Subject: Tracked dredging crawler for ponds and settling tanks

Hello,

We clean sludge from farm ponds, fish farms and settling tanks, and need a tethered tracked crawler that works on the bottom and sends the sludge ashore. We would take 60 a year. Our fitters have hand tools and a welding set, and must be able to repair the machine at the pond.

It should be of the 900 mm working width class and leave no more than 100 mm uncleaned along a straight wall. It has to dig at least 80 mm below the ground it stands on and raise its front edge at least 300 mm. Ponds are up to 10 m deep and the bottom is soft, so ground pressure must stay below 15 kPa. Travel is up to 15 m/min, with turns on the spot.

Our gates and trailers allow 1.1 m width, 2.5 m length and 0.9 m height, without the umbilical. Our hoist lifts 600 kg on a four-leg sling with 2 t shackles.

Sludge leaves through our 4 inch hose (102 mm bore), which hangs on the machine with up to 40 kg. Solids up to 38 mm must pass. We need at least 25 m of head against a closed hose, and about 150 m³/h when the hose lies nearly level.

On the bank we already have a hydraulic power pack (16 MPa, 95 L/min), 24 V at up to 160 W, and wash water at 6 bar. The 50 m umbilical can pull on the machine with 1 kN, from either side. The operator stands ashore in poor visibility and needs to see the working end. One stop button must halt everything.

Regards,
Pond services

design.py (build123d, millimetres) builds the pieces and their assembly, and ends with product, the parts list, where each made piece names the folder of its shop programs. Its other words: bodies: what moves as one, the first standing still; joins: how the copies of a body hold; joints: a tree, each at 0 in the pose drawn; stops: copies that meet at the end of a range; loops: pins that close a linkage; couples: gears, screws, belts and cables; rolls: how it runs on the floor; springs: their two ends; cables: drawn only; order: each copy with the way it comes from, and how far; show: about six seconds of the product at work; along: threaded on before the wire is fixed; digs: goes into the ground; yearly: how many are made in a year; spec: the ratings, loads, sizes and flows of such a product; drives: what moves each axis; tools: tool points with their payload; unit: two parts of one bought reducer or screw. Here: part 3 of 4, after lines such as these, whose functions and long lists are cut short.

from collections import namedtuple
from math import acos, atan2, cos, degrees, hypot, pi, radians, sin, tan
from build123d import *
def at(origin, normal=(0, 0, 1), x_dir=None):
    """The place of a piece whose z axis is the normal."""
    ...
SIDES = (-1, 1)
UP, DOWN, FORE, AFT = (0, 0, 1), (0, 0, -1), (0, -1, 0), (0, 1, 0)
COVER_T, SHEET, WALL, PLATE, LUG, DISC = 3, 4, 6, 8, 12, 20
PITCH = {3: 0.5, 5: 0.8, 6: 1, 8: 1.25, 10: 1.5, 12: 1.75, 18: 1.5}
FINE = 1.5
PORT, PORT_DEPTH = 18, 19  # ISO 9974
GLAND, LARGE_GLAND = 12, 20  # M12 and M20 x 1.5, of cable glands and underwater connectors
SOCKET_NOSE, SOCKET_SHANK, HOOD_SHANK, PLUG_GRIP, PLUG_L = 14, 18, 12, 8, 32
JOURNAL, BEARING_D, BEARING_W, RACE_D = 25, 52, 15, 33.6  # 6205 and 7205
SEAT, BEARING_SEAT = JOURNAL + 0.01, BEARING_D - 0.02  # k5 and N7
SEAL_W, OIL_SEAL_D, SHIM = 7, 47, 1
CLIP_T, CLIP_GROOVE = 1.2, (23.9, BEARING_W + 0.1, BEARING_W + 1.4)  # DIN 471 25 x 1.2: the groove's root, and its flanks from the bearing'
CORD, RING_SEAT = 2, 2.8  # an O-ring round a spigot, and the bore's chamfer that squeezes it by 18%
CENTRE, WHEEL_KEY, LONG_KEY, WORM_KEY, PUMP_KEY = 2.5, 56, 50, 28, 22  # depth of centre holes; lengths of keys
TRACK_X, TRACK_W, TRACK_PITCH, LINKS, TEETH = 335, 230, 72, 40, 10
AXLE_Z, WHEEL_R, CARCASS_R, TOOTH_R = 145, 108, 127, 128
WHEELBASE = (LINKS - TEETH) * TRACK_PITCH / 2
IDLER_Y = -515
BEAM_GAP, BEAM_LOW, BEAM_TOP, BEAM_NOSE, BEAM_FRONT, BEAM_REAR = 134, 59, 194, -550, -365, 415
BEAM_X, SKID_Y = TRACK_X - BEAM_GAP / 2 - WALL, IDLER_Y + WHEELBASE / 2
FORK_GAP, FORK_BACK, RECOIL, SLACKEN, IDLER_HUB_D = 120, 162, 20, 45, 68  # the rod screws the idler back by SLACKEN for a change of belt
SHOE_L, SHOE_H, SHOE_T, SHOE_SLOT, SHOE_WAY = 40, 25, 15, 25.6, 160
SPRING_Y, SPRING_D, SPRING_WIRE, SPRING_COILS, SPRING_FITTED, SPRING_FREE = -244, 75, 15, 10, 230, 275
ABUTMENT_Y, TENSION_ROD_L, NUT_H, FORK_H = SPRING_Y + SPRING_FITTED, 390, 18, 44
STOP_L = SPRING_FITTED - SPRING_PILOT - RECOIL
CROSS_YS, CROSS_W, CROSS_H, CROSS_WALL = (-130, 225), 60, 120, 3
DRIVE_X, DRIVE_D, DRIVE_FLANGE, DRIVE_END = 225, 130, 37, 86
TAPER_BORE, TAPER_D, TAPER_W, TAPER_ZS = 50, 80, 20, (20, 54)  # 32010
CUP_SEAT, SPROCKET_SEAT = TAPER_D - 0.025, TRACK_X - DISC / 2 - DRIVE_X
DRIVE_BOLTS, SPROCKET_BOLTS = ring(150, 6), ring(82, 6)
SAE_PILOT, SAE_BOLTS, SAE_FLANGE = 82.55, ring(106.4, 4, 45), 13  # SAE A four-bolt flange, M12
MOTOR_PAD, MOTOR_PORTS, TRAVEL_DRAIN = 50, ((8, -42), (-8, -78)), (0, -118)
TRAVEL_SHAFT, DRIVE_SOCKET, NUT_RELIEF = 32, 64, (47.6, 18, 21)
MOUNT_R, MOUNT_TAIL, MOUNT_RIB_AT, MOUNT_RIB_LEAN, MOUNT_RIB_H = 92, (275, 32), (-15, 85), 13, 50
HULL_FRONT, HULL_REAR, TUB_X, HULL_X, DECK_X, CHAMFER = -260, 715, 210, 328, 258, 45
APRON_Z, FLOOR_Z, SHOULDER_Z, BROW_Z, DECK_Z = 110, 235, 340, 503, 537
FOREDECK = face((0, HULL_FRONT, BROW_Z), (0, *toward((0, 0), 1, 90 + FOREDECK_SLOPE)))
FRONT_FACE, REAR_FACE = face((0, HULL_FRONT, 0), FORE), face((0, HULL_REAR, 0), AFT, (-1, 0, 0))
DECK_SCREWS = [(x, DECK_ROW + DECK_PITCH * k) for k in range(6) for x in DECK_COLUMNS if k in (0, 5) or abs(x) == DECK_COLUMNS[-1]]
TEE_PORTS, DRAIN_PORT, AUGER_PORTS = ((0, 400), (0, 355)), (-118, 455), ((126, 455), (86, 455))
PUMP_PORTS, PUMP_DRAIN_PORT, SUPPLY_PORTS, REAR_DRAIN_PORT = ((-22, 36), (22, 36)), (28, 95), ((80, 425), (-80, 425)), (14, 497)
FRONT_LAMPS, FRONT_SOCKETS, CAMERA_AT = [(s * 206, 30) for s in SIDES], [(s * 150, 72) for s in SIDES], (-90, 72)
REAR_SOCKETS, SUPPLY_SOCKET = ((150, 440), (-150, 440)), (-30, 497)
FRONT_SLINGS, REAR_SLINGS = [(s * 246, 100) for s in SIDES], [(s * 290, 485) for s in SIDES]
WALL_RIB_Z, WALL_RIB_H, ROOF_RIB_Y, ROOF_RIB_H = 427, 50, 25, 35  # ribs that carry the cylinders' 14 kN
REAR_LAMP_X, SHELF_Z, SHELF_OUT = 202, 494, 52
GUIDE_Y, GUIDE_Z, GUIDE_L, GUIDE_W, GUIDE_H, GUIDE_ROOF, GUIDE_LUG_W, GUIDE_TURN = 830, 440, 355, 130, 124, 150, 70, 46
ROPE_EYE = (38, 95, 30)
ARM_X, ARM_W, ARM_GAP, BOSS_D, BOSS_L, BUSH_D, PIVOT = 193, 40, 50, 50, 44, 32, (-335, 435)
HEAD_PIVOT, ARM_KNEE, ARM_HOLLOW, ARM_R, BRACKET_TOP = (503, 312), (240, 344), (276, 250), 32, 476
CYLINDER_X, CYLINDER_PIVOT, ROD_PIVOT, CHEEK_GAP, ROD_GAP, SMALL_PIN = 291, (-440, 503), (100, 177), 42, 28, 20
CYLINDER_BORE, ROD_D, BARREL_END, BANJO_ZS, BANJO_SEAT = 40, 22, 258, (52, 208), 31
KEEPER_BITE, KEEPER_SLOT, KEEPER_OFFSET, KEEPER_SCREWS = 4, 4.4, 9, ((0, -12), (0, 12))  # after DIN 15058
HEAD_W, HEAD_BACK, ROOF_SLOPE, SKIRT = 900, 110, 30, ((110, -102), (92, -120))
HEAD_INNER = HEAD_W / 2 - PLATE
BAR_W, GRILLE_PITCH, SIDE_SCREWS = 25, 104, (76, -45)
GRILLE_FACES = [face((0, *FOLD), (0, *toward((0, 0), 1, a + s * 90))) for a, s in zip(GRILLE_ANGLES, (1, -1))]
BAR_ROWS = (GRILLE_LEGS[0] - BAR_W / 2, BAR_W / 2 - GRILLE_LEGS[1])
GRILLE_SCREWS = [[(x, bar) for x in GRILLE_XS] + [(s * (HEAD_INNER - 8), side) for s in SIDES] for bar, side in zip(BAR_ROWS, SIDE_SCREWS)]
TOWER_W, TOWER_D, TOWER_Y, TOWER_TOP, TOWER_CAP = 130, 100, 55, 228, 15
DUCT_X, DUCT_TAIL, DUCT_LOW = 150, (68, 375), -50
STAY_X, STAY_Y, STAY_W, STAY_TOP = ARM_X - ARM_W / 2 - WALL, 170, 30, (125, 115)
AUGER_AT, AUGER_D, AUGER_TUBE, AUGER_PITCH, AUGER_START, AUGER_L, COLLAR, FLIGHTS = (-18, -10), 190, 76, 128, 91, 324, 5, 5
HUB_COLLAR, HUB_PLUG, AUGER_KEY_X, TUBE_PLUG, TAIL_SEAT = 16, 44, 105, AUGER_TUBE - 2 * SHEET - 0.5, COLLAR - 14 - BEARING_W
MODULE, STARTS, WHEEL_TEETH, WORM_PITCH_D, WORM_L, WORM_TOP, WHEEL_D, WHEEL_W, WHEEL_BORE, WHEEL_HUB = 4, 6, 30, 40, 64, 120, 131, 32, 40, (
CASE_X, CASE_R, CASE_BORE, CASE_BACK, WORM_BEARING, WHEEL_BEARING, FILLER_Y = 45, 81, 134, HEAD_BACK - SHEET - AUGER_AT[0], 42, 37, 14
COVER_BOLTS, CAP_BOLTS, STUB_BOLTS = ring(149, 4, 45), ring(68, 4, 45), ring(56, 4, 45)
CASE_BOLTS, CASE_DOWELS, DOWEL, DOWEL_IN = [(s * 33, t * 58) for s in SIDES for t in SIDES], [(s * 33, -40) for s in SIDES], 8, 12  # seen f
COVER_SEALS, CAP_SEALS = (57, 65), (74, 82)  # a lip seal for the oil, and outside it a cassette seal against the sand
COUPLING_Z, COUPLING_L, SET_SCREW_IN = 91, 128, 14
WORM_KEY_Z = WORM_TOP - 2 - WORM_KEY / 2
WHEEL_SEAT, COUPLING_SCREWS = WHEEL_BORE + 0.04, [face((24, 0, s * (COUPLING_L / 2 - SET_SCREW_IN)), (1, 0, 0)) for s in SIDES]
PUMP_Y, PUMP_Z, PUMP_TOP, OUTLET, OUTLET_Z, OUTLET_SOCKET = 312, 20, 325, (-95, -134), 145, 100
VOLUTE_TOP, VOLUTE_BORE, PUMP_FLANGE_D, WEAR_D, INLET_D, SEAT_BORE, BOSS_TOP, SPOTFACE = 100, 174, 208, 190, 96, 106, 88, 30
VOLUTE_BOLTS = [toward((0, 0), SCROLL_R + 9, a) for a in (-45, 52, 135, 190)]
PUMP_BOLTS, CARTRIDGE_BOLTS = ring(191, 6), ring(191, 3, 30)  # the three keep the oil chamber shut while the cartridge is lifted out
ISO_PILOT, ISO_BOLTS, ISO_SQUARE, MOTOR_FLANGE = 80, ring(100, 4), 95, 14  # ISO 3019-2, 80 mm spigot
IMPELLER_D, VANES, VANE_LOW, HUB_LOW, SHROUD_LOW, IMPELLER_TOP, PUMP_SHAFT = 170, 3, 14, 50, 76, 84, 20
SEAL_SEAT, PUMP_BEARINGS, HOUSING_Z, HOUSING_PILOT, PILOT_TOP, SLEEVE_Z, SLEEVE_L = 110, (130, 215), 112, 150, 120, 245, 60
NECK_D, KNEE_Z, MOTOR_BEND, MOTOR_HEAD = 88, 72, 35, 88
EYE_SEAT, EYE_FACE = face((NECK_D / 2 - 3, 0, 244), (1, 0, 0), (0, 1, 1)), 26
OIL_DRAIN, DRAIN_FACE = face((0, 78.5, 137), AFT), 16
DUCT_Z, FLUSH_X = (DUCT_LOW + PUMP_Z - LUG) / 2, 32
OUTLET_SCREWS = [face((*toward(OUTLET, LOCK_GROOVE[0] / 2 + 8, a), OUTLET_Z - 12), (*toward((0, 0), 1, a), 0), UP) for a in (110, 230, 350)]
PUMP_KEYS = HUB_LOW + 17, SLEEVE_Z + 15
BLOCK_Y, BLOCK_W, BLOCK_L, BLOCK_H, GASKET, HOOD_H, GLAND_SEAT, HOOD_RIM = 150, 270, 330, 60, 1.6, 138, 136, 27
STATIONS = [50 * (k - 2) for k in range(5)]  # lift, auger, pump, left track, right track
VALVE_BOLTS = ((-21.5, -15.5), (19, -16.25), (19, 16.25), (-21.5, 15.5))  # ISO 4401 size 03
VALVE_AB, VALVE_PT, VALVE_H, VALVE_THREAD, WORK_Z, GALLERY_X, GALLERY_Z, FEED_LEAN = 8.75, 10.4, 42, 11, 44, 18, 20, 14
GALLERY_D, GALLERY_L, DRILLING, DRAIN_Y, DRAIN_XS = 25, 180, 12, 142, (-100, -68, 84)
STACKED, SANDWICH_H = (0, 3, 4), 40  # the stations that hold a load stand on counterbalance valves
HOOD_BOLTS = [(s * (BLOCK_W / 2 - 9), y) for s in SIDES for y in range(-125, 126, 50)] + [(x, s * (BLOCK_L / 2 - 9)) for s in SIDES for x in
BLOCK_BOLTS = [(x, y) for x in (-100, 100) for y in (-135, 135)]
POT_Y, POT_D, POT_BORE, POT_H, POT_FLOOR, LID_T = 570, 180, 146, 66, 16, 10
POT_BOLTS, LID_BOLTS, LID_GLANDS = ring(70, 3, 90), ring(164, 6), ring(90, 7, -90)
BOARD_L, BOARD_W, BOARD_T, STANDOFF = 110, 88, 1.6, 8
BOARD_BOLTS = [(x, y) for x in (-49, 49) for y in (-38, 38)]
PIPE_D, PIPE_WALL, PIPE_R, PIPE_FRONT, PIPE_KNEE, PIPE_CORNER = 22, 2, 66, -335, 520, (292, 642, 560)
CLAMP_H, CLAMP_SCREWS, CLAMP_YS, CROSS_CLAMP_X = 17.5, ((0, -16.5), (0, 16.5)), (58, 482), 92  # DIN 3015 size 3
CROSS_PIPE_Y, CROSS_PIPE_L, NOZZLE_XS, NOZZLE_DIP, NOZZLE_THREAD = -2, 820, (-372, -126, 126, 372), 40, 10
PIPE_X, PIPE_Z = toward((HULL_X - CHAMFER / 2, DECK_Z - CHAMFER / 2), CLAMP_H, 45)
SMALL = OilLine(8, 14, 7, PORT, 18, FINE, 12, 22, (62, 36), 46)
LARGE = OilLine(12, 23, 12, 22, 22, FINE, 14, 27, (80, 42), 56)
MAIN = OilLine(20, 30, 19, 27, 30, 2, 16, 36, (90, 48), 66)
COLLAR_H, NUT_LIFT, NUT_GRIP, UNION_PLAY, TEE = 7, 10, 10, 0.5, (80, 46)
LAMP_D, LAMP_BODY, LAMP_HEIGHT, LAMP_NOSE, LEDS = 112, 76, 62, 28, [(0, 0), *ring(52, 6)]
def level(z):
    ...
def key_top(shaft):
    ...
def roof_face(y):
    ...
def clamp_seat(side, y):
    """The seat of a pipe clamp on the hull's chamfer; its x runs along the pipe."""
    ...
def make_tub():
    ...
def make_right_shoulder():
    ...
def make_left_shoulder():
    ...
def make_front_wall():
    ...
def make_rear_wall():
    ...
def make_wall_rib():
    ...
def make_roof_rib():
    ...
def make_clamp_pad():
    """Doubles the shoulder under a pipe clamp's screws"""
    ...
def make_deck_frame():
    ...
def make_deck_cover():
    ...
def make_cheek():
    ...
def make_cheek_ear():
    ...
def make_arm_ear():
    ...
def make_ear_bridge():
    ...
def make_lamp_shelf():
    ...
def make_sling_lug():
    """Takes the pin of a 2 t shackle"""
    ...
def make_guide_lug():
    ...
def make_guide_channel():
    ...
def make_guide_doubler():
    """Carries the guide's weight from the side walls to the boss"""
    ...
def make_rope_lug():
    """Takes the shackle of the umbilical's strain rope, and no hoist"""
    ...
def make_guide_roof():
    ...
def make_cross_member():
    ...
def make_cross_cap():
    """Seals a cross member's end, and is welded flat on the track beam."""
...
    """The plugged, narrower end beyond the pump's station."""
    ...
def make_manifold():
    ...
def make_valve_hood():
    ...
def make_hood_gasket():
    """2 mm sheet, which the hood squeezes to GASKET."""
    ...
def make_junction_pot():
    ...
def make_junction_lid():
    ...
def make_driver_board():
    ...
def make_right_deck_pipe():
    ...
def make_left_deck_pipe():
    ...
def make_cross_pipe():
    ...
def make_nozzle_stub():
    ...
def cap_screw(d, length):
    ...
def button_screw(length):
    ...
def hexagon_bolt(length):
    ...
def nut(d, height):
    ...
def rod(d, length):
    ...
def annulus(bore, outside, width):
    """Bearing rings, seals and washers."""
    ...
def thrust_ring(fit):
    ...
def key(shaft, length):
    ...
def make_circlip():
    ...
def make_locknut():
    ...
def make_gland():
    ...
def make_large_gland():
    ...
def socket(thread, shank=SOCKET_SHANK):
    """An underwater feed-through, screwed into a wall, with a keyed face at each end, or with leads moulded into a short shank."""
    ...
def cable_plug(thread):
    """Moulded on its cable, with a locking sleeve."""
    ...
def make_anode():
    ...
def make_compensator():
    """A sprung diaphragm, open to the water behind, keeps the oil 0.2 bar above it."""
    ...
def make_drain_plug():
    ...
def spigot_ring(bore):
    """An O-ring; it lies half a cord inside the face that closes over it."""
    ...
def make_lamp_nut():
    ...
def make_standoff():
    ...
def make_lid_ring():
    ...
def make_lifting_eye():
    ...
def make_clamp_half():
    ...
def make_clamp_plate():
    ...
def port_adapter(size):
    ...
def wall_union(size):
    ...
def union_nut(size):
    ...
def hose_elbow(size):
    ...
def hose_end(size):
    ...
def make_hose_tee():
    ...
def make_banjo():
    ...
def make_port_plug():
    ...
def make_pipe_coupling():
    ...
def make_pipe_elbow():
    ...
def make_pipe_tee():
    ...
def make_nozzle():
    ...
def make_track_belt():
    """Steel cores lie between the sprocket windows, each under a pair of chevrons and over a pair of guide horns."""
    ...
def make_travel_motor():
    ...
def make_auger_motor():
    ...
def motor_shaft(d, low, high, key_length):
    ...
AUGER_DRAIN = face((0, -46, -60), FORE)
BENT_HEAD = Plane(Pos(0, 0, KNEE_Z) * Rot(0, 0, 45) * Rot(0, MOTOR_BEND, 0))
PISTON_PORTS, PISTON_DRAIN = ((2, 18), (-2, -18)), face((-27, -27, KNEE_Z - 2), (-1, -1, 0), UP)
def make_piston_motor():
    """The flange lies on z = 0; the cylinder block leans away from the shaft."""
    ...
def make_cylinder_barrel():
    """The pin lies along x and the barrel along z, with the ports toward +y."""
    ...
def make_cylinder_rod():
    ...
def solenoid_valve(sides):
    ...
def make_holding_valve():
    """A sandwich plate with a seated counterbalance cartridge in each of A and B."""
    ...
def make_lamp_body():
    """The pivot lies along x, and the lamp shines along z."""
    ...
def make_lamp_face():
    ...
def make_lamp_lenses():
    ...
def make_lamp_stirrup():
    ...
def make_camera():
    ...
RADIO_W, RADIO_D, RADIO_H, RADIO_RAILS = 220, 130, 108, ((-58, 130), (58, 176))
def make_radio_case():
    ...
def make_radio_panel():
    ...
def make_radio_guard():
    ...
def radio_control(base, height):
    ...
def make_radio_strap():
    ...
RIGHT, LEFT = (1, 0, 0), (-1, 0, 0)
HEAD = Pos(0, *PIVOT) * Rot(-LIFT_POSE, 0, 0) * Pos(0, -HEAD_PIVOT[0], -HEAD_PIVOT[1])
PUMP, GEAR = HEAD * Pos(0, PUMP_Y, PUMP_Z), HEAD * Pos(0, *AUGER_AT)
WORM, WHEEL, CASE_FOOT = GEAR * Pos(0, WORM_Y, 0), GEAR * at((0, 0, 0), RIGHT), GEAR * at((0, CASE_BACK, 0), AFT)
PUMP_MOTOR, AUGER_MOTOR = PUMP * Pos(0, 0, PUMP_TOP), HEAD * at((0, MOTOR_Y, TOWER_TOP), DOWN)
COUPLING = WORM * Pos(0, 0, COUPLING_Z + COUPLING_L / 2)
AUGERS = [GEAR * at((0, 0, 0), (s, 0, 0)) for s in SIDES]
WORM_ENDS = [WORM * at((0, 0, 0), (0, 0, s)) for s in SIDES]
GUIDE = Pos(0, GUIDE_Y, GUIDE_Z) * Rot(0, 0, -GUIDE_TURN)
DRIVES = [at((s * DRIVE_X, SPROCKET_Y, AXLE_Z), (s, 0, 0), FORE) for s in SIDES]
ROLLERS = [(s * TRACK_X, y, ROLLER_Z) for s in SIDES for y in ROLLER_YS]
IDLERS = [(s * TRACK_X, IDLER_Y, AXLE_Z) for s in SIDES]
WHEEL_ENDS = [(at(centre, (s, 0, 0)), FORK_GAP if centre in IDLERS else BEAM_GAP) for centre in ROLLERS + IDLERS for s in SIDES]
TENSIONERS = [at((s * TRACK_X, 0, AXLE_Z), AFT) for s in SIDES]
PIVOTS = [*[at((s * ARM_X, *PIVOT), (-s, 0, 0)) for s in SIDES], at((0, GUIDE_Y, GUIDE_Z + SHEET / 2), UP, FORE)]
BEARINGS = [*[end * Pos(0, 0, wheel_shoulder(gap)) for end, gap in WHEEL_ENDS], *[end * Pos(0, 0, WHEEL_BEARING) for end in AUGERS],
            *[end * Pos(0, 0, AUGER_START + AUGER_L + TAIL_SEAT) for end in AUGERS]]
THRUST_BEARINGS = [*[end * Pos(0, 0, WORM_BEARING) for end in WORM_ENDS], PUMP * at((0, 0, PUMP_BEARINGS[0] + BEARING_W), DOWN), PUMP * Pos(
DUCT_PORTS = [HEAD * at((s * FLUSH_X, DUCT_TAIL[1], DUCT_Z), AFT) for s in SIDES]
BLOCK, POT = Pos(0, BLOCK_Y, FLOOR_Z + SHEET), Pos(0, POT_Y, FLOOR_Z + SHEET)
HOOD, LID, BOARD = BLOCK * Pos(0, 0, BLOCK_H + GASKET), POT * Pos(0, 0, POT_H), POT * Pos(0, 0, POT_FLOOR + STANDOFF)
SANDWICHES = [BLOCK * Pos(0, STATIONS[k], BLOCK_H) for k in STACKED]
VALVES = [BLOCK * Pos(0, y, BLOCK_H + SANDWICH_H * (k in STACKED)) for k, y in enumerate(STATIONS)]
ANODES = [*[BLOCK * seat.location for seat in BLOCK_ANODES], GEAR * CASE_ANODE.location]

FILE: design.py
SHOES = [end * Pos(0, 0, gap / 2 + WALL) for end, gap in WHEEL_ENDS[2 * len(ROLLERS):]]
SLING_LUGS = [*[FOREDECK.location * Pos(*spot) for spot in FRONT_SLINGS], *[REAR_FACE.location * Pos(*spot) for spot in REAR_SLINGS]]
CROSS_PIPE = HEAD * Pos(0, CROSS_PIPE_Y, TOWER_TOP + CLAMP_H)
NOZZLES = [CROSS_PIPE * Rot(90 + NOZZLE_DIP, 0, 0) * Pos(x, 0, PIPE_D / 2) for x in NOZZLE_XS]
CLAMPS = [*[clamp_seat(s, y).location for s in SIDES for y in CLAMP_YS], *[CROSS_PIPE * Pos(s * CROSS_CLAMP_X, 0, -CLAMP_H) for s in SIDES]]
SET_SCREWS = [place * at((key_top(d) + 6, 0, z), RIGHT) for place, d, z in
              ((COUPLING, JOURNAL, COUPLING_SCREWS[1].origin.Z), (PUMP, PUMP_SHAFT, SLEEVE_Z + SLEEVE_L - SET_SCREW_IN), (COUPLING, JOURNAL, COUPLING_SCREWS[0].origin.Z))]
RADIO = Pos(29, 200, DECK_Z + COVER_T)


def point(place, *offset):
    """A point of a placed piece, in the product's frame."""
    return [round(v, 3) for v in (place * Pos(*offset)).position]


def way(place, *direction):
    """A direction of a placed piece, in the product's frame."""
    return [round(v, 6) for v in (place * Pos(*direction)).position - place.position]


def on(plane, spot, turn=0):
    """The place of a fitting that stands on a plane."""
    return plane.location * Pos(*spot) * Rot(0, 0, turn)


def behind(plane, spot, turn=0):
    """The same on the inner side of a hull wall."""
    return plane.location * Pos(*spot, -WALL) * Rot(0, 0, turn) * Rot(180, 0, 0)


def along(places, *zs):
    return [place * Pos(0, 0, z) for place in places for z in zs]


ROD_EYE = point(HEAD, 0, *ROD_PIVOT)[1:]
STROKE = [round(v, 6) for v in (Vector(0, *ROD_EYE) - Vector(0, *CYLINDER_PIVOT)).normalized()]
BARRELS = [at((s * CYLINDER_X, *CYLINDER_PIVOT), tuple(STROKE)) for s in SIDES]
PIVOT_PINS = [pivot * Pos(0, 0, ARM_GAP / 2 + PLATE) for pivot in PIVOTS]
CYLINDER_PINS = [at((s * (CYLINDER_X - CHEEK_GAP / 2 - LUG), *CYLINDER_PIVOT), (-s, 0, 0)) for s in SIDES]
ROD_PINS = [HEAD * at((s * (CYLINDER_X + ROD_GAP / 2 + LUG), *ROD_PIVOT), (s, 0, 0), (0, -1, -1)) for s in SIDES]
KEEPERS = [place * Pos(d / 2 + KEEPER_OFFSET, 0, 0) for places, d in ((PIVOT_PINS, JOURNAL), (CYLINDER_PINS + ROD_PINS, SMALL_PIN)) for place in places]
STIRRUPS = [*[on(FOREDECK, spot) for spot in FRONT_LAMPS], *[Pos(s * REAR_LAMP_X, HULL_REAR + SHELF_OUT, SHELF_Z) * Rot(0, 0, 180) for s in SIDES]]
LAMPS = [stirrup * Pos(0, 0, LAMP_HEIGHT) * Rot(90 + dip, 0, 0) for stirrup, dip in zip(STIRRUPS, (-5, -5, 0, 0))]
BANJOS = [barrel * at((0, BANJO_SEAT, z), AFT) * Rot(0, 0, 90 + s * turn) for s, barrel in zip(SIDES, BARRELS) for z, turn in zip(BANJO_ZS, (122, 52))]

# Seats of the oil lines' adapters and wall unions; an elbow on one points along its x
WORK_SEATS = [BLOCK * at((s * BLOCK_W / 2, y, WORK_Z), (s, 0, 0), UP) for y in (*STATIONS, DRAIN_Y) for s in SIDES]
DRAIN_SEATS = [BLOCK * at((x, BLOCK_L / 2, WORK_Z), AFT, UP) for x in DRAIN_XS]
GALLERY_SEATS = [BLOCK * gallery_mouth(s).location for s in SIDES]
TRAVEL_SEATS = [drive * on(Plane.YZ.offset(MOTOR_PAD), port) for drive in DRIVES for port in (*MOTOR_PORTS, TRAVEL_DRAIN)]
AUGER_SEATS = [*[AUGER_MOTOR * on(Plane.YZ.offset(MOTOR_PAD), port, 200) for port in MOTOR_PORTS], AUGER_MOTOR * on(AUGER_DRAIN, (0, 0), 90)]
PISTON_SEATS = [*[PUMP_MOTOR * on(BENT_HEAD.offset(MOTOR_HEAD), port, turn) for port, turn in zip(PISTON_PORTS, (-68, 135))], PUMP_MOTOR * on(PISTON_DRAIN, (0, 0), -25)]
LIFT_UNIONS = [on(FRONT_FACE, port) for port in TEE_PORTS]
AUGER_UNIONS = [*[on(FRONT_FACE, port) for port in AUGER_PORTS], on(FRONT_FACE, DRAIN_PORT, -90)]
PUMP_UNIONS = [on(FOREDECK, port, turn) for port, turn in zip((*PUMP_PORTS, PUMP_DRAIN_PORT), (202, -21, 195))]
SHORE_UNIONS = [*[on(REAR_FACE, port, 90) for port in SUPPLY_PORTS], on(REAR_FACE, REAR_DRAIN_PORT)]
FRONT_INSIDE = [behind(FRONT_FACE, port) for port in (*TEE_PORTS, *AUGER_PORTS, DRAIN_PORT)]
PUMP_INSIDE = [behind(FOREDECK, port, turn) for port, turn in zip((*PUMP_PORTS, PUMP_DRAIN_PORT), (125, 50, 90))]
SHORE_INSIDE = [behind(REAR_FACE, port) for port in (*SUPPLY_PORTS, REAR_DRAIN_PORT)]
BLOCK_SEATS, HEAD_SEATS = WORK_SEATS[:4] + WORK_SEATS[6:] + DRAIN_SEATS, AUGER_SEATS + PISTON_SEATS[2:]
SMALL_INSIDE = FRONT_INSIDE + PUMP_INSIDE[2:] + SHORE_INSIDE[2:]
SOCKETS = [*[on(FOREDECK, spot) for spot in FRONT_SOCKETS], *[on(REAR_FACE, spot) for spot in REAR_SOCKETS]]
LARGE_SOCKETS = [HOOD * Pos(0, 0, GLAND_SEAT), on(REAR_FACE, SUPPLY_SOCKET)]
OUTER_PLUG, INNER_PLUG = SOCKET_NOSE - PLUG_GRIP, SOCKET_SHANK - WALL - PLUG_GRIP
FITTINGS = {
    "Small adapter": BLOCK_SEATS + HEAD_SEATS + TRAVEL_SEATS,
    "Large adapter": WORK_SEATS[4:6] + PISTON_SEATS[:2],
    "Main adapter": GALLERY_SEATS,
    "Small union": LIFT_UNIONS + AUGER_UNIONS + PUMP_UNIONS[2:] + SHORE_UNIONS[2:],
    "Large union": PUMP_UNIONS[:2],
    "Main union": SHORE_UNIONS[:2],
    "Small union nut": SMALL_INSIDE,
    "Large union nut": PUMP_INSIDE[:2],
    "Main union nut": SHORE_INSIDE[:2],
    "Small elbow": along(BLOCK_SEATS + HEAD_SEATS + AUGER_UNIONS[2:] + PUMP_UNIONS[2:] + PUMP_INSIDE[2:], NUT_LIFT),
    "Large elbow": along(WORK_SEATS[4:6] + PISTON_SEATS[:2] + PUMP_UNIONS[:2] + PUMP_INSIDE[:2], NUT_LIFT),
    "Main elbow": along(GALLERY_SEATS + SHORE_UNIONS[:2], NUT_LIFT),
    "Hose end": along(TRAVEL_SEATS + AUGER_UNIONS[:2] + SHORE_UNIONS[2:] + FRONT_INSIDE + SHORE_INSIDE[2:], NUT_LIFT),
    "Main hose end": along(SHORE_INSIDE[:2], NUT_LIFT),
    "Hose tee": along(LIFT_UNIONS, NUT_LIFT),
    "Socket": SOCKETS,
    "Large socket": LARGE_SOCKETS[1:],
    "Plug": along(SOCKETS, OUTER_PLUG) + along([*[behind(FOREDECK, spot) for spot in FRONT_SOCKETS], *[behind(REAR_FACE, spot) for spot in REAR_SOCKETS], behind(FOREDECK, CAMERA_AT)], INNER_PLUG),
    "Large plug": along(LARGE_SOCKETS, OUTER_PLUG) + along([behind(REAR_FACE, SUPPLY_SOCKET)], INNER_PLUG),
}
WATER_TEE = at((0, *PIPE_CORNER[1:]), AFT)
WATER_COUPLINGS = [at((s * PIPE_X, PIPE_FRONT, PIPE_Z), FORE) for s in SIDES]
WATER_ELBOWS = [CROSS_PIPE * at((s * CROSS_PIPE_L / 2, 0, 0), (s, 0, 0), (0, 1, 0.3)) for s in SIDES]
GLANDS = [LID * Pos(*spot, LID_T) for spot in LID_GLANDS]
LARGE_GLANDS = (0, 4)  # of the valves' cable and of the umbilical's


def spread(piece, places):
    return [place * piece for place in places]


def pattern(places, points, z):
    return [place * Pos(*p, z) for place in places for p in points]


def pairs(middle, half):
    """The x of two plates on each side, left to right."""
    return [Pos(s * middle + t * half, 0, 0) for s in SIDES for t in SIDES]


if __name__ == "__main__":
    flights = [Pos(0, 0, AUGER_START + 3 + k * AUGER_PITCH / 2) * Rot(0, 0, 180 * k) for k in range(FLIGHTS)]
    assembly = Compound(children=[
        Pos() * make_tub(),  # Tub-1
        Pos() * make_left_shoulder(),  # Left shoulder-1
        Pos() * make_right_shoulder(),  # Right shoulder-1
        Pos() * make_front_wall(),  # Front wall-1
        on(FRONT_FACE.offset(-WALL), (0, WALL_RIB_Z)) * make_wall_rib(),  # Wall rib-1
        *spread(make_clamp_pad(), along(CLAMPS[:4], -SHEET)),  # Clamp pad
        REAR_FACE.location * make_rear_wall(),  # Rear wall-1
        Pos(0, 0, DECK_Z) * make_deck_frame(),  # Deck frame-1
        Pos(0, 0, DECK_Z) * make_deck_cover(),  # Deck cover-1
        *spread(button_screw(12), pattern([Pos()], DECK_SCREWS, DECK_Z + COVER_T)),  # Deck screw
        *spread(make_cheek(), [Pos(s * (DECK_X + LUG / 2), 0, 0) for s in SIDES]),  # Cheek
        *spread(make_cheek_ear(), [Pos(s * (HULL_X - SHEET - LUG / 2), 0, 0) for s in SIDES]),  # Cheek ear
        *spread(make_arm_ear(), [Pos(0, *PIVOT) * p for p in pairs(ARM_X, (ARM_GAP + PLATE) / 2)]),  # Arm ear
        *spread(make_ear_bridge(), [Pos(s * ARM_X, HULL_FRONT, BRACKET_TOP) for s in SIDES]),  # Ear bridge
        *spread(make_lamp_shelf(), [Pos(stirrup.position) for stirrup in STIRRUPS[2:]]),  # Lamp shelf
        *spread(make_sling_lug(), SLING_LUGS),  # Sling lug
        *spread(make_guide_lug(), [Pos(0, GUIDE_Y, GUIDE_Z + (SHEET + s * (ARM_GAP + PLATE)) / 2) for s in SIDES]),  # Guide lug
        GUIDE * make_guide_channel(),  # Guide channel-1
        GUIDE * Pos(0, GUIDE_L, GUIDE_H) * make_guide_roof(),  # Guide roof-1
        GUIDE * Pos(0, 0, SHEET) * make_guide_doubler(),  # Guide doubler-1
        GUIDE * Pos(*ROPE_EYE) * make_rope_lug(),  # Rope lug-1

        *spread(make_cross_member(), [Pos(0, y, FLOOR_Z - CROSS_H / 2) for y in CROSS_YS]),  # Cross member
        *spread(make_cross_cap(), [Pos(s * (BEAM_X - WALL / 2), y, FLOOR_Z - CROSS_H / 2) for s in SIDES for y in CROSS_YS]),  # Cross cap
        *spread(make_cross_gusset(), [at((s * BEAM_X, y + t * (CROSS_W - WALL) / 2, BEAM_TOP), UP, (s, 0, 0)) for s in SIDES for y in CROSS_YS for t in SIDES]),  # Cross gusset
        *spread(make_track_beam(), [Pos(s * TRACK_X, 0, 0) for s in SIDES]),  # Track beam
        *spread(make_slide_rail(), [Pos(0, BEAM_NOSE, AXLE_Z + SHOE_SLOT / 2) * p for p in pairs(TRACK_X, (BEAM_GAP + LUG) / 2 + WALL)]),  # Slide rail
        *spread(make_belt_skid(), [Pos(s * TRACK_X, SKID_Y, BEAM_TOP) for s in SIDES]),  # Belt skid
        *spread(make_stop_tube(), along(TENSIONERS, ABUTMENT_Y - STOP_L)),  # Stop tube
        *spread(make_spring_abutment(), [Pos(s * TRACK_X, ABUTMENT_Y, AXLE_Z) for s in SIDES]),  # Spring abutment
        *spread(make_beam_end(), [Pos(s * TRACK_X, BEAM_REAR, 0) for s in SIDES]),  # Beam end
        *spread(make_motor_plate(), along(DRIVES, DRIVE_FLANGE)),  # Motor plate
        *spread(make_motor_rib(), [drive * Rot(0, 0, -s * MOUNT_RIB_LEAN) * Pos(MOUNT_RIB_AT[0], s * MOUNT_RIB_AT[1], DRIVE_FLANGE - LUG) for drive in DRIVES for s in SIDES]),  # Motor rib
        *spread(make_drive_housing(), DRIVES),  # Drive housing
        *spread(cap_screw(10, 25), pattern(DRIVES, DRIVE_BOLTS, DRIVE_FLANGE + LUG)),  # Housing screw
        *spread(annulus(TAPER_BORE, 65, TAPER_W), along(DRIVES, *TAPER_ZS)),  # Taper bearing cone
        *spread(annulus(65, TAPER_D, TAPER_W), along(DRIVES, *TAPER_ZS)),  # Taper bearing cup
        *spread(annulus(60, TAPER_D, 10), along(DRIVES, DRIVE_END - 11)),  # Drive seal
        *spread(make_drive_shaft(), DRIVES),  # Drive shaft
        *spread(make_locknut(), along(DRIVES, TAPER_ZS[0])),  # Locknut

        *spread(annulus(0, 42, SEAL_W), along(DRIVES, SPROCKET_SEAT + 9)),  # Sealing cap
        *spread(make_sprocket(), along(DRIVES, SPROCKET_SEAT)),  # Sprocket
        *spread(cap_screw(10, 30), pattern(DRIVES, SPROCKET_BOLTS, SPROCKET_SEAT + DISC)),  # Sprocket screw
        *spread(make_travel_motor(), DRIVES),  # Travel motor
        *spread(spigot_ring(82.5), along(DRIVES, CORD / 2)),  # Travel motor O-ring
        *spread(motor_shaft(TRAVEL_SHAFT, -23.9, DRIVE_SOCKET, 45), DRIVES),  # Travel motor shaft
        *spread(cap_screw(12, 30), [p * Rot(180, 0, 0) for p in pattern(DRIVES, SAE_BOLTS, -SAE_FLANGE)]),  # Travel motor screw
        *spread(make_roller(), [at(centre, RIGHT) for centre in ROLLERS]),  # Roller
        *spread(make_roller_axle(), [at(centre, RIGHT) for centre in ROLLERS]),  # Roller axle
        *spread(make_idler_hub(), [at(centre, RIGHT) for centre in IDLERS]),  # Idler hub
        *spread(make_idler_disc(), [at(centre, RIGHT) for centre in IDLERS]),  # Idler disc
        *spread(make_idler_axle(), [at(centre, RIGHT) for centre in IDLERS]),  # Idler axle
        *spread(make_idler_fork(), [Pos(*centre) for centre in IDLERS]),  # Idler fork
        *spread(make_fork_block(), along(TENSIONERS, IDLER_Y + FORK_BACK)),  # Fork block
        *spread(annulus(JOURNAL, RACE_D, BEARING_W), BEARINGS),  # Bearing inner ring
        *spread(annulus(RACE_D, BEARING_D, BEARING_W), BEARINGS),  # Bearing outer ring
        *spread(thrust_ring(JOURNAL), THRUST_BEARINGS),  # Thrust inner ring
        *spread(thrust_ring(BEARING_D), THRUST_BEARINGS),  # Thrust outer ring
        *spread(annulus(JOURNAL, BEARING_D, SEAL_W), along(BEARINGS[:20], BEARING_W + 2) + along(BEARINGS[22:], BEARING_W + 1)),  # Silt seal
        *spread(make_circlip(), along(BEARINGS[:20], CLIP_GROOVE[1])),  # Circlip
        *spread(cap_screw(12, 25), [end * Pos(0, 0, gap / 2 + WALL) for end, gap in WHEEL_ENDS[:2 * len(ROLLERS)]]),  # Axle screw
        *spread(make_slide_shoe(), SHOES),  # Slide shoe
        *spread(cap_screw(12, 40), along(SHOES, SHOE_T)),  # Idler screw
        *spread(rod(20, TENSION_ROD_L), along(TENSIONERS, IDLER_Y + FORK_BACK - WALL + TENSION_ROD_L)),  # Tension rod
        *spread(nut(20, NUT_H), along(TENSIONERS, IDLER_Y + FORK_BACK + DISC, SPRING_Y - WALL - NUT_H, ABUTMENT_Y + LUG)),  # Tension nut
        *spread(nut(20, 10), along(TENSIONERS, ABUTMENT_Y + LUG + NUT_H)),  # Jam nut
        *spread(make_spring_seat(), along(TENSIONERS, SPRING_Y)),  # Spring seat
        *spread(make_recoil_spring(), along(TENSIONERS, SPRING_Y)),  # Recoil spring
        *spread(make_track_belt(), [Pos(s * TRACK_X, IDLER_Y + WHEELBASE / 2, AXLE_Z) * Rot(0, 0, 90 + 90 * s) for s in SIDES]),  # Track belt

        *spread(make_arm_plate(), [HEAD * p for p in pairs(ARM_X, (ARM_W - SHEET) / 2)]),  # Arm plate
        *spread(make_arm_top(), [HEAD * Pos(s * ARM_X, 0, 0) for s in SIDES]),  # Arm top
        *spread(make_arm_bottom(), [HEAD * Pos(s * ARM_X, 0, 0) for s in SIDES]),  # Arm bottom
        *spread(make_pivot_boss(), PIVOTS),  # Pivot boss
        *spread(make_pivot_bush(), [pivot * at((0, 0, s * BOSS_L / 2), (0, 0, s)) for pivot in PIVOTS for s in SIDES]),  # Pivot bush
        *spread(make_pivot_pin(), PIVOT_PINS),  # Pivot pin
        *spread(make_cylinder_pin(), CYLINDER_PINS),  # Cylinder pin
        *spread(make_rod_pin(), ROD_PINS),  # Rod pin
        *spread(make_keeper(), KEEPERS),  # Keeper
        *spread(cap_screw(6, 12), pattern(KEEPERS, KEEPER_SCREWS, SHEET)),  # Keeper screw
        *spread(make_cylinder_barrel(), BARRELS),  # Cylinder barrel
        *spread(make_cylinder_rod(), [at((s * CYLINDER_X, *ROD_EYE), tuple(STROKE)) for s in SIDES]),  # Cylinder rod

        HEAD * make_shroud(),  # Shroud-1
        HEAD * roof_face(ROOF_RIB_Y).offset(-SHEET).location * make_roof_rib(),  # Roof rib-1
        *spread(make_end_plate(), [HEAD * Pos(s * (HEAD_INNER + PLATE / 2), 0, 0) for s in SIDES]),  # End plate
        *spread(make_grille_bar(), [HEAD * plane.location * Pos(0, row, -SHEET) for plane, row in zip(GRILLE_FACES, BAR_ROWS)]),  # Grille bar
        *spread(make_grille_lug(), [HEAD * on(plane.offset(-SHEET), (s * (HEAD_INNER - 8), y), 90 - 90 * s) for plane, y in zip(GRILLE_FACES, SIDE_SCREWS) for s in SIDES]),  # Grille lug
        HEAD * make_grille(),  # Grille-1
        *spread(hexagon_bolt(12), [HEAD * on(plane, spot) for plane, spots in zip(GRILLE_FACES, GRILLE_SCREWS) for spot in spots]),  # Grille screw
        *spread(make_head_ear(), [HEAD * p for p in pairs(CYLINDER_X, (ROD_GAP + LUG) / 2)]),  # Head ear
        HEAD * make_tower(),  # Tower-1
        HEAD * Pos(0, 0, TOWER_TOP) * make_tower_plate(),  # Tower plate-1
        *spread(make_duct_wall(), [HEAD * Pos(0, 0, DUCT_Z) * Rot(0, turn, 0) for turn in (180, 0)]),  # Duct wall
        *spread(make_port_boss(), DUCT_PORTS),  # Port boss
        HEAD * Pos(0, 0, DUCT_LOW) * make_duct_floor(),  # Duct floor-1
        PUMP * make_pump_seat(),  # Pump seat-1
        *spread(make_seat_stay(), [HEAD * Pos(s * (STAY_X + WALL / 2), 0, 0) for s in SIDES]),  # Seat stay

        *spread(make_auger_tube(), along(AUGERS, AUGER_START)),  # Auger tube
        *spread(make_left_flight(), [AUGERS[0] * p for p in flights]),  # Left flight
        *spread(make_right_flight(), [AUGERS[1] * p for p in flights]),  # Right flight
        *spread(make_drive_hub(), along(AUGERS, AUGER_START)),  # Drive hub
        *spread(make_tail_hub(), along(AUGERS, AUGER_START + AUGER_L)),  # Tail hub
        *spread(rod(8, 25), [auger * at((-SEAT / 2 - 25, 0, AUGER_START - HUB_COLLAR / 2), LEFT) for auger in AUGERS]),  # Hub screw
        *spread(make_auger_stub(), along(AUGERS, HEAD_W / 2)),  # Auger stub
        *spread(button_screw(16), pattern(AUGERS, STUB_BOLTS, HEAD_W / 2 + PLATE)),  # Stub screw
        GEAR * make_gear_case(),  # Gear case-1
        *spread(cap_screw(10, 20), pattern([CASE_FOOT], CASE_BOLTS, SHEET)),  # Case screw
        *spread(annulus(0, DOWEL, 20), pattern([CASE_FOOT], CASE_DOWELS, -DOWEL_IN)),  # Case dowel
        GEAR * Pos(0, FILLER_Y, CASE_R) * make_compensator(),  # Compensator-1
        *spread(make_anode(), ANODES),  # Anode
        *spread(annulus(42, BEARING_D - 0.2, SHIM), along(THRUST_BEARINGS[::3], BEARING_W)),  # Bearing shim
        *spread(make_gear_cover(), AUGERS),  # Gear cover
        *spread(spigot_ring(CASE_BORE), along(AUGERS, CASE_X - CORD / 2)),  # Cover O-ring
        *spread(spigot_ring(BEARING_D), along(WORM_ENDS, CASE_R - CORD / 2)),  # Cap O-ring
        WORM_ENDS[0] * make_blind_cap(),  # Blind cap-1
        WORM_ENDS[1] * make_seal_cap(),  # Seal cap-1
        *spread(cap_screw(6, 20), pattern(AUGERS, COVER_BOLTS, CASE_X + PLATE) + pattern(WORM_ENDS, CAP_BOLTS, CASE_R + PLATE)),  # Cover screw
        *spread(annulus(JOURNAL, OIL_SEAL_D, SEAL_W), along(AUGERS, COVER_SEALS[0]) + along([WORM], CAP_SEALS[0])),  # Oil seal
        *spread(annulus(JOURNAL, OIL_SEAL_D, SEAL_W), along(AUGERS, COVER_SEALS[1]) + along([WORM], CAP_SEALS[1])),  # Sand seal
        WORM * make_worm(),  # Worm-1
        WHEEL * make_worm_wheel(),  # Worm wheel-1
        WHEEL * make_wheel_shaft(),  # Wheel shaft-1
        WHEEL * key(WHEEL_BORE, WHEEL_KEY),  # Wheel key-1
        *spread(key(JOURNAL, LONG_KEY), along(AUGERS, AUGER_KEY_X)),  # Auger key
        WORM * Pos(0, 0, WORM_KEY_Z) * key(JOURNAL, WORM_KEY),  # Worm key-1
        COUPLING * make_auger_coupling(),  # Auger coupling-1
        AUGER_MOTOR * make_auger_motor(),  # Auger motor-1
        AUGER_MOTOR * motor_shaft(JOURNAL, -23.9, 48, 32),  # Auger motor shaft-1
        *spread(cap_screw(12, 25), pattern([AUGER_MOTOR * Rot(180, 0, 0)], SAE_BOLTS, SAE_FLANGE)),  # Auger motor screw

        PUMP * make_volute(),  # Volute-1
        PUMP * make_wear_plate(),  # Wear plate-1
        *spread(spigot_ring(VOLUTE_BORE), along([PUMP], SHEET + CORD / 2, VOLUTE_TOP - CORD / 2)),  # Volute O-ring
        PUMP * Pos(*OUTLET, OUTLET_Z) * make_outlet_spigot(),  # Outlet spigot-1
        *spread(rod(6, 8), [PUMP * seat.location for seat in OUTLET_SCREWS]),  # Outlet screw
        *spread(cap_screw(10, 100), pattern([PUMP], VOLUTE_BOLTS, BOSS_TOP)),  # Volute screw
        PUMP * make_seal_plate(),  # Seal plate-1
        PUMP * make_bearing_housing(),  # Bearing housing-1
        PUMP * Pos(0, 0, HOUSING_Z + CORD / 2) * spigot_ring(HOUSING_PILOT),  # Housing O-ring-1
        PUMP_MOTOR * Pos(0, 0, -CORD / 2) * spigot_ring(ISO_PILOT),  # Pump motor O-ring-1
        *spread(cap_screw(8, 40), pattern([PUMP], PUMP_BOLTS, HOUSING_Z + MOTOR_FLANGE)),  # Pump screw
        *spread(cap_screw(6, 25), pattern([PUMP], CARTRIDGE_BOLTS, HOUSING_Z + MOTOR_FLANGE)),  # Cartridge screw
        PUMP * OIL_DRAIN.location * make_drain_plug(),  # Drain plug-1
        PUMP * EYE_SEAT.location * make_lifting_eye(),  # Lifting eye-1
        PUMP * make_pump_shaft(),  # Pump shaft-1
        PUMP * make_impeller(),  # Impeller-1
        *spread(key(PUMP_SHAFT, PUMP_KEY), along([PUMP], *PUMP_KEYS)),  # Pump key
        PUMP * Pos(0, 0, HUB_LOW - 3) * annulus(8.4, 30, 3),  # Impeller washer-1
        PUMP * at((0, 0, HUB_LOW - 3), DOWN) * cap_screw(8, 20),  # Impeller screw-1
        PUMP * Pos(0, 0, SEAL_SEAT) * annulus(JOURNAL + 2, 40, 8),  # Mechanical seal seat-1
        PUMP * Pos(0, 0, IMPELLER_TOP) * annulus(PUMP_SHAFT, 28, SHIM),  # Impeller shim-1
        PUMP * Pos(0, 0, IMPELLER_TOP + SHIM) * annulus(JOURNAL, 38, SEAL_SEAT - IMPELLER_TOP - SHIM),  # Mechanical seal head-1
        PUMP * Pos(0, 0, SLEEVE_Z) * make_pump_coupling(),  # Pump coupling-1
        *spread(rod(6, 6), SET_SCREWS),  # Set screw
        PUMP_MOTOR * make_piston_motor(),  # Pump motor-1
        PUMP_MOTOR * Rot(180, 0, 0) * motor_shaft(PUMP_SHAFT, -19.9, 49, 25),  # Pump motor shaft-1
        *spread(cap_screw(8, 25), pattern([PUMP_MOTOR], ISO_BOLTS, MOTOR_FLANGE)),  # Pump motor screw

        BLOCK * make_manifold(),  # Manifold-1
        *spread(cap_screw(10, 20), pattern([BLOCK * Rot(180, 0, 0)], BLOCK_BOLTS, SHEET)),  # Manifold screw
        VALVES[0] * solenoid_valve(SIDES),  # Lift valve-1
        VALVES[1] * solenoid_valve(SIDES),  # Auger valve-1
        *spread(solenoid_valve(SIDES), VALVES[3:]),  # Travel valve
        VALVES[2] * solenoid_valve((1,)),  # Pump valve-1
        *spread(make_holding_valve(), SANDWICHES),  # Holding valve
        *spread(cap_screw(5, 50), pattern(VALVES[1:3], VALVE_BOLTS, VALVE_H)),  # Valve screw
        *spread(cap_screw(5, 90), pattern([VALVES[k] for k in STACKED], VALVE_BOLTS, VALVE_H)),  # Stack screw
        HOOD * Pos(0, 0, -GASKET) * make_hood_gasket(),  # Hood gasket-1
        HOOD * make_valve_hood(),  # Valve hood-1
        *spread(cap_screw(6, 25), pattern([HOOD], HOOD_BOLTS, LUG)),  # Hood screw
        POT * make_junction_pot(),  # Junction pot-1
        *spread(cap_screw(6, 12), pattern([POT * Rot(0, 180, 0)], POT_BOLTS, SHEET)),  # Pot screw
        *spread(make_standoff(), pattern([POT], BOARD_BOLTS, POT_FLOOR)),  # Standoff
        BOARD * make_driver_board(),  # Driver board-1
        *spread(cap_screw(3, 6), pattern([BOARD], BOARD_BOLTS, BOARD_T)),  # Board screw
        LID * make_junction_lid(),  # Junction lid-1
        LID * Pos(0, 0, -5) * make_lid_ring(),  # Lid O-ring-1
        *spread(cap_screw(6, 20), pattern([LID], LID_BOLTS, LID_T)),  # Lid screw
        *spread(make_gland(), [place for k, place in enumerate(GLANDS) if k not in LARGE_GLANDS]),  # Gland
        *spread(make_large_gland(), [GLANDS[k] for k in LARGE_GLANDS]),  # Large gland
        *spread(socket(GLAND), FITTINGS["Socket"]),  # Socket
        LARGE_SOCKETS[0] * socket(LARGE_GLAND, HOOD_SHANK),  # Hood socket-1
        LARGE_SOCKETS[1] * socket(LARGE_GLAND),  # Large socket-1
        *spread(cable_plug(GLAND), FITTINGS["Plug"]),  # Plug
        *spread(cable_plug(LARGE_GLAND), FITTINGS["Large plug"]),  # Large plug

        *spread(port_adapter(SMALL), FITTINGS["Small adapter"]),  # Small adapter
        *spread(port_adapter(LARGE), FITTINGS["Large adapter"]),  # Large adapter
        *spread(port_adapter(MAIN), FITTINGS["Main adapter"]),  # Main adapter
        *spread(wall_union(SMALL), FITTINGS["Small union"]),  # Small union
        *spread(wall_union(LARGE), FITTINGS["Large union"]),  # Large union
        *spread(wall_union(MAIN), FITTINGS["Main union"]),  # Main union
        *spread(union_nut(SMALL), FITTINGS["Small union nut"]),  # Small union nut
        *spread(union_nut(LARGE), FITTINGS["Large union nut"]),  # Large union nut
        *spread(union_nut(MAIN), FITTINGS["Main union nut"]),  # Main union nut
        *spread(hose_elbow(SMALL), FITTINGS["Small elbow"]),  # Small elbow
        *spread(hose_elbow(LARGE), FITTINGS["Large elbow"]),  # Large elbow
        *spread(hose_elbow(MAIN), FITTINGS["Main elbow"]),  # Main elbow
        *spread(hose_end(SMALL), FITTINGS["Hose end"]),  # Hose end
        *spread(hose_end(MAIN), FITTINGS["Main hose end"]),  # Main hose end
        *spread(make_hose_tee(), FITTINGS["Hose tee"]),  # Hose tee
        *spread(make_banjo(), BANJOS),  # Banjo
        *spread(make_port_plug(), along(DUCT_PORTS, PLATE) + [GEAR * at((0, FILLER_Y, -CASE_R), DOWN)] + [BLOCK * gallery_tail(s).location for s in SIDES]),  # Port plug

        Pos() * make_left_deck_pipe(),  # Left deck pipe-1
        Pos() * make_right_deck_pipe(),  # Right deck pipe-1
        WATER_TEE * make_pipe_tee(),  # Pipe tee-1
        *spread(make_pipe_coupling(), WATER_COUPLINGS),  # Pipe coupling
        CROSS_PIPE * Rot(90 + NOZZLE_DIP, 0, 0) * make_cross_pipe(),  # Cross pipe-1
        *spread(make_pipe_elbow(), WATER_ELBOWS),  # Pipe elbow
        *spread(make_nozzle_stub(), NOZZLES),  # Nozzle stub
        *spread(make_nozzle(), along(NOZZLES, 24)),  # Nozzle
        *spread(make_clamp_half(), CLAMPS + [clamp * at((0, 0, 2 * CLAMP_H), DOWN) for clamp in CLAMPS]),  # Clamp half
        *spread(make_clamp_plate(), along(CLAMPS, 2 * CLAMP_H)),  # Clamp plate
        *spread(cap_screw(6, 50), pattern(CLAMPS, CLAMP_SCREWS, 2 * CLAMP_H + 3)),  # Clamp screw

        *spread(make_lamp_stirrup(), STIRRUPS),  # Lamp stirrup
        *spread(make_lamp_body(), LAMPS),  # Lamp body
        *spread(make_lamp_lenses(), LAMPS),  # Lamp lenses
        *spread(make_lamp_face(), LAMPS),  # Lamp face
        *spread(make_lamp_nut(), [stirrup * at((0, 0, -WALL), DOWN) for stirrup in STIRRUPS]),  # Lamp nut
        on(FOREDECK, CAMERA_AT) * make_camera(),  # Camera-1
        RADIO * make_radio_case(),  # Transmitter case-1
        RADIO * make_radio_panel(),  # Transmitter panel-1
        *spread(make_radio_guard(), [RADIO * Pos(s * (RADIO_W / 2 + 10), 0, 0) for s in SIDES]),  # Transmitter guard
        *spread(rod(13, RADIO_W), [RADIO * at((RADIO_W / 2, *rail), RIGHT) for rail in RADIO_RAILS]),  # Transmitter rail
        *spread(radio_control(52, 62), pattern([RADIO], [(-48, 22), (48, 22)], RADIO_H + 4)),  # Transmitter stick
        *spread(radio_control(24, 24), pattern([RADIO], [(x, -28) for x in (-82, -56, -30, 0, 44, 76)], RADIO_H + 4)),  # Transmitter knob
        RADIO * Pos(RADIO_W / 2, 0, 0) * make_radio_strap(),  # Transmitter strap-1
    ])


# ---------------------------------------------------------------- pieces

GREEN, YELLOW, BLUE, BRIGHT, BLACK, DARK = "#8fdc14 paint", "#f7dc0a paint", "#4f9fd8 paint", "stainless steel", "black paint", "blackened steel"
STEEL, STAINLESS, ALUMINIUM, IRON, ALLOY, BRONZE = "structural steel S355", "stainless steel 304", "aluminium 6061-T6", "cast iron", "alloy steel 42CrMo4", "phosphor bronze"


def copies(name, *numbers):
    """Names of copies; a pair stands for a run of numbers."""
    return [f"{name}-{k}" for n in numbers for k in (range(n[0], n[1] + 1) if isinstance(n, tuple) else (n,))]


def share(name, index, count):
    """The copies that belong to the index-th of several like groups."""
    return copies(name, ((index - 1) * count + 1, index * count))


def made(material, finish, *names):
    return {name: {"folder": name.lower().replace(" ", "_"), "material": material, "finish": finish} for name in names}


def fasteners(standard, *names, finish=BRIGHT):
    return {name: {"bought": standard, "material": STAINLESS, "finish": finish} for name in names}


def thread(plane, spot, d, pitch, depth, male=False):
    return {"male": male, "d": d, "pitch": pitch, "from": point(plane.location, *spot, 0), "to": point(plane.location, *spot, -depth)}


def bought(name, material, finish, grams, *threads):
    return {"bought": name, "material": material, "finish": finish, "grams": grams, **({"threads": list(threads)} if threads else {})}


def ports(plane, spots, size=SMALL):
    return [thread(plane, spot, size.port, size.pitch, PORT_DEPTH) for spot in spots]


def stud(d, pitch, length):
    return thread(Plane.XY, (0, 0), d, pitch, length, male=True)


def swivel(name, size, grams):
    return bought(f"{name} DN{size.dn} with swivel nut M{size.nut}x{size.pitch}, 16 MPa", STAINLESS, BRIGHT, grams, thread(Plane.XY, (0, 0), size.nut, size.pitch, -NUT_GRIP))


def oil_fittings(kind, size, *grams):
    """Port adapter, bulkhead union, its locknut and the hose elbow of one size of line."""
    cone = thread(level(NUT_LIFT + NUT_GRIP), (0, 0), size.nut, size.pitch, NUT_LIFT + NUT_GRIP - COLLAR_H, male=True)
    return {f"{kind} adapter": bought(f"stud adapter M{size.port}x{size.pitch} with seal, ISO 8434-1, zinc-nickel", STEEL, DARK, grams[0], stud(size.port, size.pitch, size.stud), cone),
            f"{kind} union": bought(f"bulkhead union M{size.nut}x{size.pitch}, ISO 8434-1, zinc-nickel", STEEL, DARK, grams[1], stud(size.nut, size.pitch, WALL + NUT_LIFT + NUT_GRIP), cone),
            f"{kind} union nut": bought(f"bulkhead locknut M{size.nut}x{size.pitch}", STAINLESS, BRIGHT, grams[2], thread(Plane.XY, (0, 0), size.nut, size.pitch, -COLLAR_H)),
            f"{kind} elbow": swivel("hose elbow", size, grams[3])}


def wall_stem(d):
    """The thread in a tapped wall, and the one behind it for a plug."""
    return stud(d, FINE, SOCKET_SHANK - PLUG_GRIP), thread(level(PLUG_GRIP - SOCKET_SHANK), (0, 0), d, FINE, PLUG_GRIP, male=True)


def socket_nose(d):
    return thread(level(SOCKET_NOSE), (0, 0), d, FINE, SOCKET_NOSE - 4, male=True)


def connector(names, d, ways, *grams):
    """An underwater socket and its plug."""
    return {names[0]: bought(f"wet-mate bulkhead socket M{d}x1.5, {ways} way, 10 A, IP68", STAINLESS, BRIGHT, grams[0], *wall_stem(d), socket_nose(d)),
            names[1]: bought(f"wet-mate cable plug M{d}x1.5, {ways} way, 10 A, IP68", "acetal (POM)", "black plastic", grams[1], thread(Plane.XY, (0, 0), d, FINE, -PLUG_GRIP))}


TRAVEL_MOTOR = "hydraulic orbital motor 315 cm3, 16 MPa, SAE A four-bolt flange, 32 mm keyed shaft"
ORBITAL_MOTOR = "hydraulic orbital motor 50 cm3, 16 MPa, SAE A four-bolt flange, 25 mm keyed shaft"
PISTON_MOTOR = "hydraulic bent-axis piston motor 16 cm3, 35 MPa, ISO 3019-2 flange, 20 mm keyed shaft"
CYLINDER = "hydraulic cylinder 40/22 x 70 with stop tubes, double acting, 16 MPa"
LAMP, TRANSMITTER = "underwater LED lamp 24 V 9 W, IP68, with stirrup", "radio remote transmitter with two joysticks and its own battery"
TAPER_BEARING, FACE_SEAL = "tapered roller bearing 32010, 50 x 80 x 20", "mechanical seal 25 mm, silicon carbide"
THRUST_BEARING = "angular contact ball bearing 7205 B, 25 x 52 x 15"
WORM_SET = "worm reducer gear set 5:1, 80 mm centres, module 4, 300 N m: ground worm, throated CuSn12Ni wheel on a steel hub"
ORBITAL_PORTS = ports(Plane.YZ.offset(MOTOR_PAD), MOTOR_PORTS)

PIECES = {
    **made(STEEL, GREEN, "Tub", "Left shoulder", "Right shoulder", "Front wall", "Rear wall", "Deck frame", "Deck cover", "Cheek", "Cheek ear", "Arm ear", "Ear bridge", "Lamp shelf",
           "Guide lug", "Guide channel", "Guide roof", "Cross member", "Track beam", "Spring abutment", "Motor plate", "Idler fork", "Arm plate", "Arm top", "Arm bottom", "Pivot boss",
           "Keeper", "Shroud", "End plate", "Grille bar", "Grille lug", "Grille", "Head ear", "Tower", "Tower plate", "Duct wall", "Duct floor", "Pump seat", "Auger tube",
           "Left flight", "Right flight", "Drive hub", "Tail hub", "Wall rib", "Roof rib", "Clamp pad", "Guide doubler", "Rope lug", "Beam end", "Fork block", "Port boss",
           "Sling lug", "Cross cap", "Cross gusset", "Slide rail", "Belt skid", "Stop tube", "Motor rib"),
    **made(STEEL, BLACK, "Idler hub", "Idler disc"),
    **made("steel C45", BLACK, "Drive housing", "Sprocket", "Roller"),
    **made("steel C45", "zinc steel", "Pump coupling", "Spring seat", "Slide shoe"),
    **made(ALLOY, "nickel", "Drive shaft"),
    **made("stainless steel 420", BRIGHT, "Wheel shaft", "Pump shaft", "Pivot pin", "Cylinder pin", "Rod pin", "Roller axle", "Idler axle", "Auger stub"),  # bar as sold, quenched and tempered
    **made(STAINLESS, BRIGHT, "Outlet spigot", "Left deck pipe", "Right deck pipe", "Cross pipe", "Nozzle stub"),
    **made("spring steel", "zinc steel", "Recoil spring"),  # oil-tempered FDSiCr wire to EN 10270-2, preset; the free length holds after presetting
    **made(BRONZE, "bronze", "Pivot bush"),
    **made(ALUMINIUM, GREEN, "Gear case", "Gear cover", "Blind cap", "Seal cap"),
    **made(ALUMINIUM, "aluminium", "Manifold", "Junction pot", "Junction lid"),
    **made("aluminium A356", "grey paint", "Valve hood"),
    **made(IRON, YELLOW, "Volute", "Seal plate", "Bearing housing"),
    **made(ALLOY, "dark grey paint", "Impeller"),
    **made("wear steel 450 HB", "dark grey paint", "Wear plate"),
    **made("rubber NBR", "black rubber", "Hood gasket"),
    **made("FR4", "green plastic", "Driver board"),
    **made(STEEL, GREEN, "Seat stay"),
    **fasteners("ISO7380 M8x12", "Deck screw", finish=DARK),
    **fasteners("ISO4017 M8x12", "Grille screw", finish=DARK),
    **fasteners("ISO7380 M8x16", "Stub screw"),
    **fasteners("ISO4762 M3x6", "Board screw"),
    **fasteners("ISO4762 M5x50", "Valve screw"),
    **fasteners("ISO4762 M5x90", "Stack screw"),
    **fasteners("ISO4762 M6x12", "Keeper screw", "Pot screw"),
    **fasteners("ISO4762 M6x20", "Cover screw", "Lid screw"),
    **fasteners("ISO4762 M6x25", "Hood screw", "Cartridge screw"),
    **fasteners("ISO4762 M6x50", "Clamp screw"),
    **fasteners("ISO4762 M8x20", "Impeller screw"),
    **fasteners("ISO4762 M8x25", "Pump motor screw"),
    **fasteners("ISO4762 M8x40", "Pump screw"),
    **fasteners("ISO4762 M10x20", "Case screw", "Manifold screw"),
    **fasteners("ISO4762 M10x25", "Housing screw"),
    **fasteners("ISO4762 M10x30", "Sprocket screw"),
    **fasteners("ISO4762 M10x100", "Volute screw"),
    **fasteners("ISO4762 M12x25", "Axle screw", "Auger motor screw"),
    **fasteners("ISO4762 M12x30", "Travel motor screw"),
    **fasteners("ISO4762 M12x40", "Idler screw"),
    **fasteners("ISO2338 8x20", "Case dowel"),
    **fasteners("ISO4026 M6x6", "Set screw"),
    **fasteners("ISO4026 M6x8", "Outlet screw"),
    **fasteners("ISO4026 M8x25", "Hub screw"),
    **fasteners("ISO4032 M20x1.5", "Tension nut"),
    **fasteners("ISO7040 M10", "Lamp nut"),
    **fasteners("ISO4035 M20x1.5", "Jam nut"),
    "Bearing inner ring": {"bought": "BEARING 6205"},
    "Bearing outer ring": {"bought": "BEARING 6205"},
    "Thrust inner ring": bought(THRUST_BEARING, "bearing steel 100Cr6", "steel", 45),
    "Thrust outer ring": bought(THRUST_BEARING, "bearing steel 100Cr6", "steel", 85),
    **{f"{name} O-ring": {"bought": f"ORING {size}", "material": "rubber NBR"}
       for name, size in (("Lid", "140x3"), ("Travel motor", "82.5x2"), ("Cover", "134x2"), ("Cap", "52x2"), ("Housing", "150x2"), ("Pump motor", "80x2"), ("Volute", "174x2"))},
    "Large gland": bought("cable gland M20x1.5 for 7 to 13 mm, IP68", "brass C360", "nickel", 35, stud(LARGE_GLAND, FINE, 9)),
    "Gland": {"bought": "GLAND M12"},
    **connector(("Socket", "Plug"), GLAND, 4, 28, 12),
    **connector(("Large socket", "Large plug"), LARGE_GLAND, 10, 75, 25),

    "Hood socket": bought("wet-mate bulkhead socket M20x1.5, 10 way, 10 A, IP68, with leads", STAINLESS, BRIGHT, 65, stud(LARGE_GLAND, FINE, HOOD_SHANK), socket_nose(LARGE_GLAND)),
    "Impeller washer": bought("large washer 8.4 x 30 x 3", STAINLESS, BRIGHT, 15),
    "Tension rod": bought("threaded rod M20x1.5 x 390", STAINLESS, BRIGHT, 870, stud(20, FINE, TENSION_ROD_L)),
    "Worm": bought(WORM_SET, "case-hardening steel 16MnCr5", "nickel", 1180),
    "Worm wheel": bought(WORM_SET, BRONZE, "bronze", 3000),
    "Auger coupling": bought("double-cardanic jaw coupling size 28, 160 N m, 25 mm keyed bores", STAINLESS, BRIGHT, 1500, *[thread(seat, (0, 0), 6, PITCH[6], 8) for seat in COUPLING_SCREWS]),
    "Compensator": bought("diaphragm pressure compensator 25 mL, 0.2 bar, M18x1.5", STAINLESS, GREEN, 160, stud(PORT, FINE, 12)),
    "Anode": bought("zinc anode 40 x 24 with M8 stud", "zinc", "zinc steel", 200, stud(8, PITCH[8], 10)),
    # Shims are picked in steps of 0.05: for 0.02 to 0.07 of end play in each pair of 7205, and for 1 mm under the vanes as they wear
    "Bearing shim": bought("shim ring DIN 988 42 x 52 x 1", "spring steel", "steel", 6),
    "Impeller shim": bought("shim ring DIN 988 20 x 28 x 1", STAINLESS, BRIGHT, 2),
    "Circlip": {**bought("circlip DIN 471 25 x 1.2", "spring steel", DARK, 2), "flexible": True},
    "Drain plug": bought("screw plug DIN 908 M10x1 with seal", STAINLESS, BRIGHT, 7, stud(10, 1, 8)),
    "Wheel key": bought("parallel key DIN 6885 A 12x8x56", "steel C45", "steel", 40),
    "Auger key": bought("parallel key DIN 6885 A 8x7x50, stainless", "stainless steel 420", BRIGHT, 21),
    "Worm key": bought("parallel key DIN 6885 A 8x7x28", "stainless steel 420", BRIGHT, 12),
    "Pump key": bought("parallel key DIN 6885 A 6x6x22", STAINLESS, BRIGHT, 6),
    "Standoff": bought("hexagon spacer M3 x 8, male-female", "brass C360", "brass", 2, stud(3, 0.5, 6), thread(level(STANDOFF), (0, 0), 3, 0.5, 6)),
    "Locknut": bought("bearing locknut KM10, M50x1.5, self-locking", "steel C45", "steel", 140, thread(Plane.XY, (0, 0), TAPER_BORE, FINE, 11)),
    "Taper bearing cone": bought(TAPER_BEARING, "bearing steel 100Cr6", "steel", 230),
    "Taper bearing cup": bought(TAPER_BEARING, "bearing steel 100Cr6", "steel", 140),
    "Drive seal": bought("cassette shaft seal 60 x 80 x 10", "rubber NBR", "black rubber", 60),
    "Silt seal": bought("cassette shaft seal 25 x 52 x 7", "rubber NBR", "black rubber", 25),
    "Oil seal": bought("double-lip shaft seal 25 x 47 x 7", "rubber NBR", "black rubber", 16),
    "Sand seal": bought("cassette shaft seal 25 x 47 x 7", "rubber NBR", "black rubber", 22),
    "Sealing cap": bought("bore sealing cap 42 x 7", "rubber NBR", "black rubber", 15),
    "Mechanical seal seat": bought(FACE_SEAL, STAINLESS, "dark grey plastic", 20),
    "Mechanical seal head": bought(FACE_SEAL, STAINLESS, BRIGHT, 70),
    "Lifting eye": bought("eye bolt M10", STAINLESS, BRIGHT, 80, stud(10, 1.5, 17)),  # set in thread sealant
    "Track belt": bought("rubber track belt 230 x 72 x 40, steel cored", "rubber NR", "black rubber", 41000),
    "Travel motor": bought(TRAVEL_MOTOR, IRON, BLUE, 8600, *ORBITAL_PORTS, *ports(Plane.YZ.offset(MOTOR_PAD), [TRAVEL_DRAIN])),
    "Travel motor shaft": bought(TRAVEL_MOTOR, ALLOY, "steel", 700),
    "Auger motor": bought(ORBITAL_MOTOR, IRON, BLUE, 6300, *ORBITAL_PORTS, *ports(AUGER_DRAIN, [(0, 0)])),
    "Auger motor shaft": bought(ORBITAL_MOTOR, ALLOY, "steel", 400),
    "Pump motor": bought(PISTON_MOTOR, IRON, "#6b655f paint", 5200, *ports(BENT_HEAD.offset(MOTOR_HEAD), PISTON_PORTS, LARGE), *ports(PISTON_DRAIN, [(0, 0)])),
    "Pump motor shaft": bought(PISTON_MOTOR, ALLOY, "steel", 200),
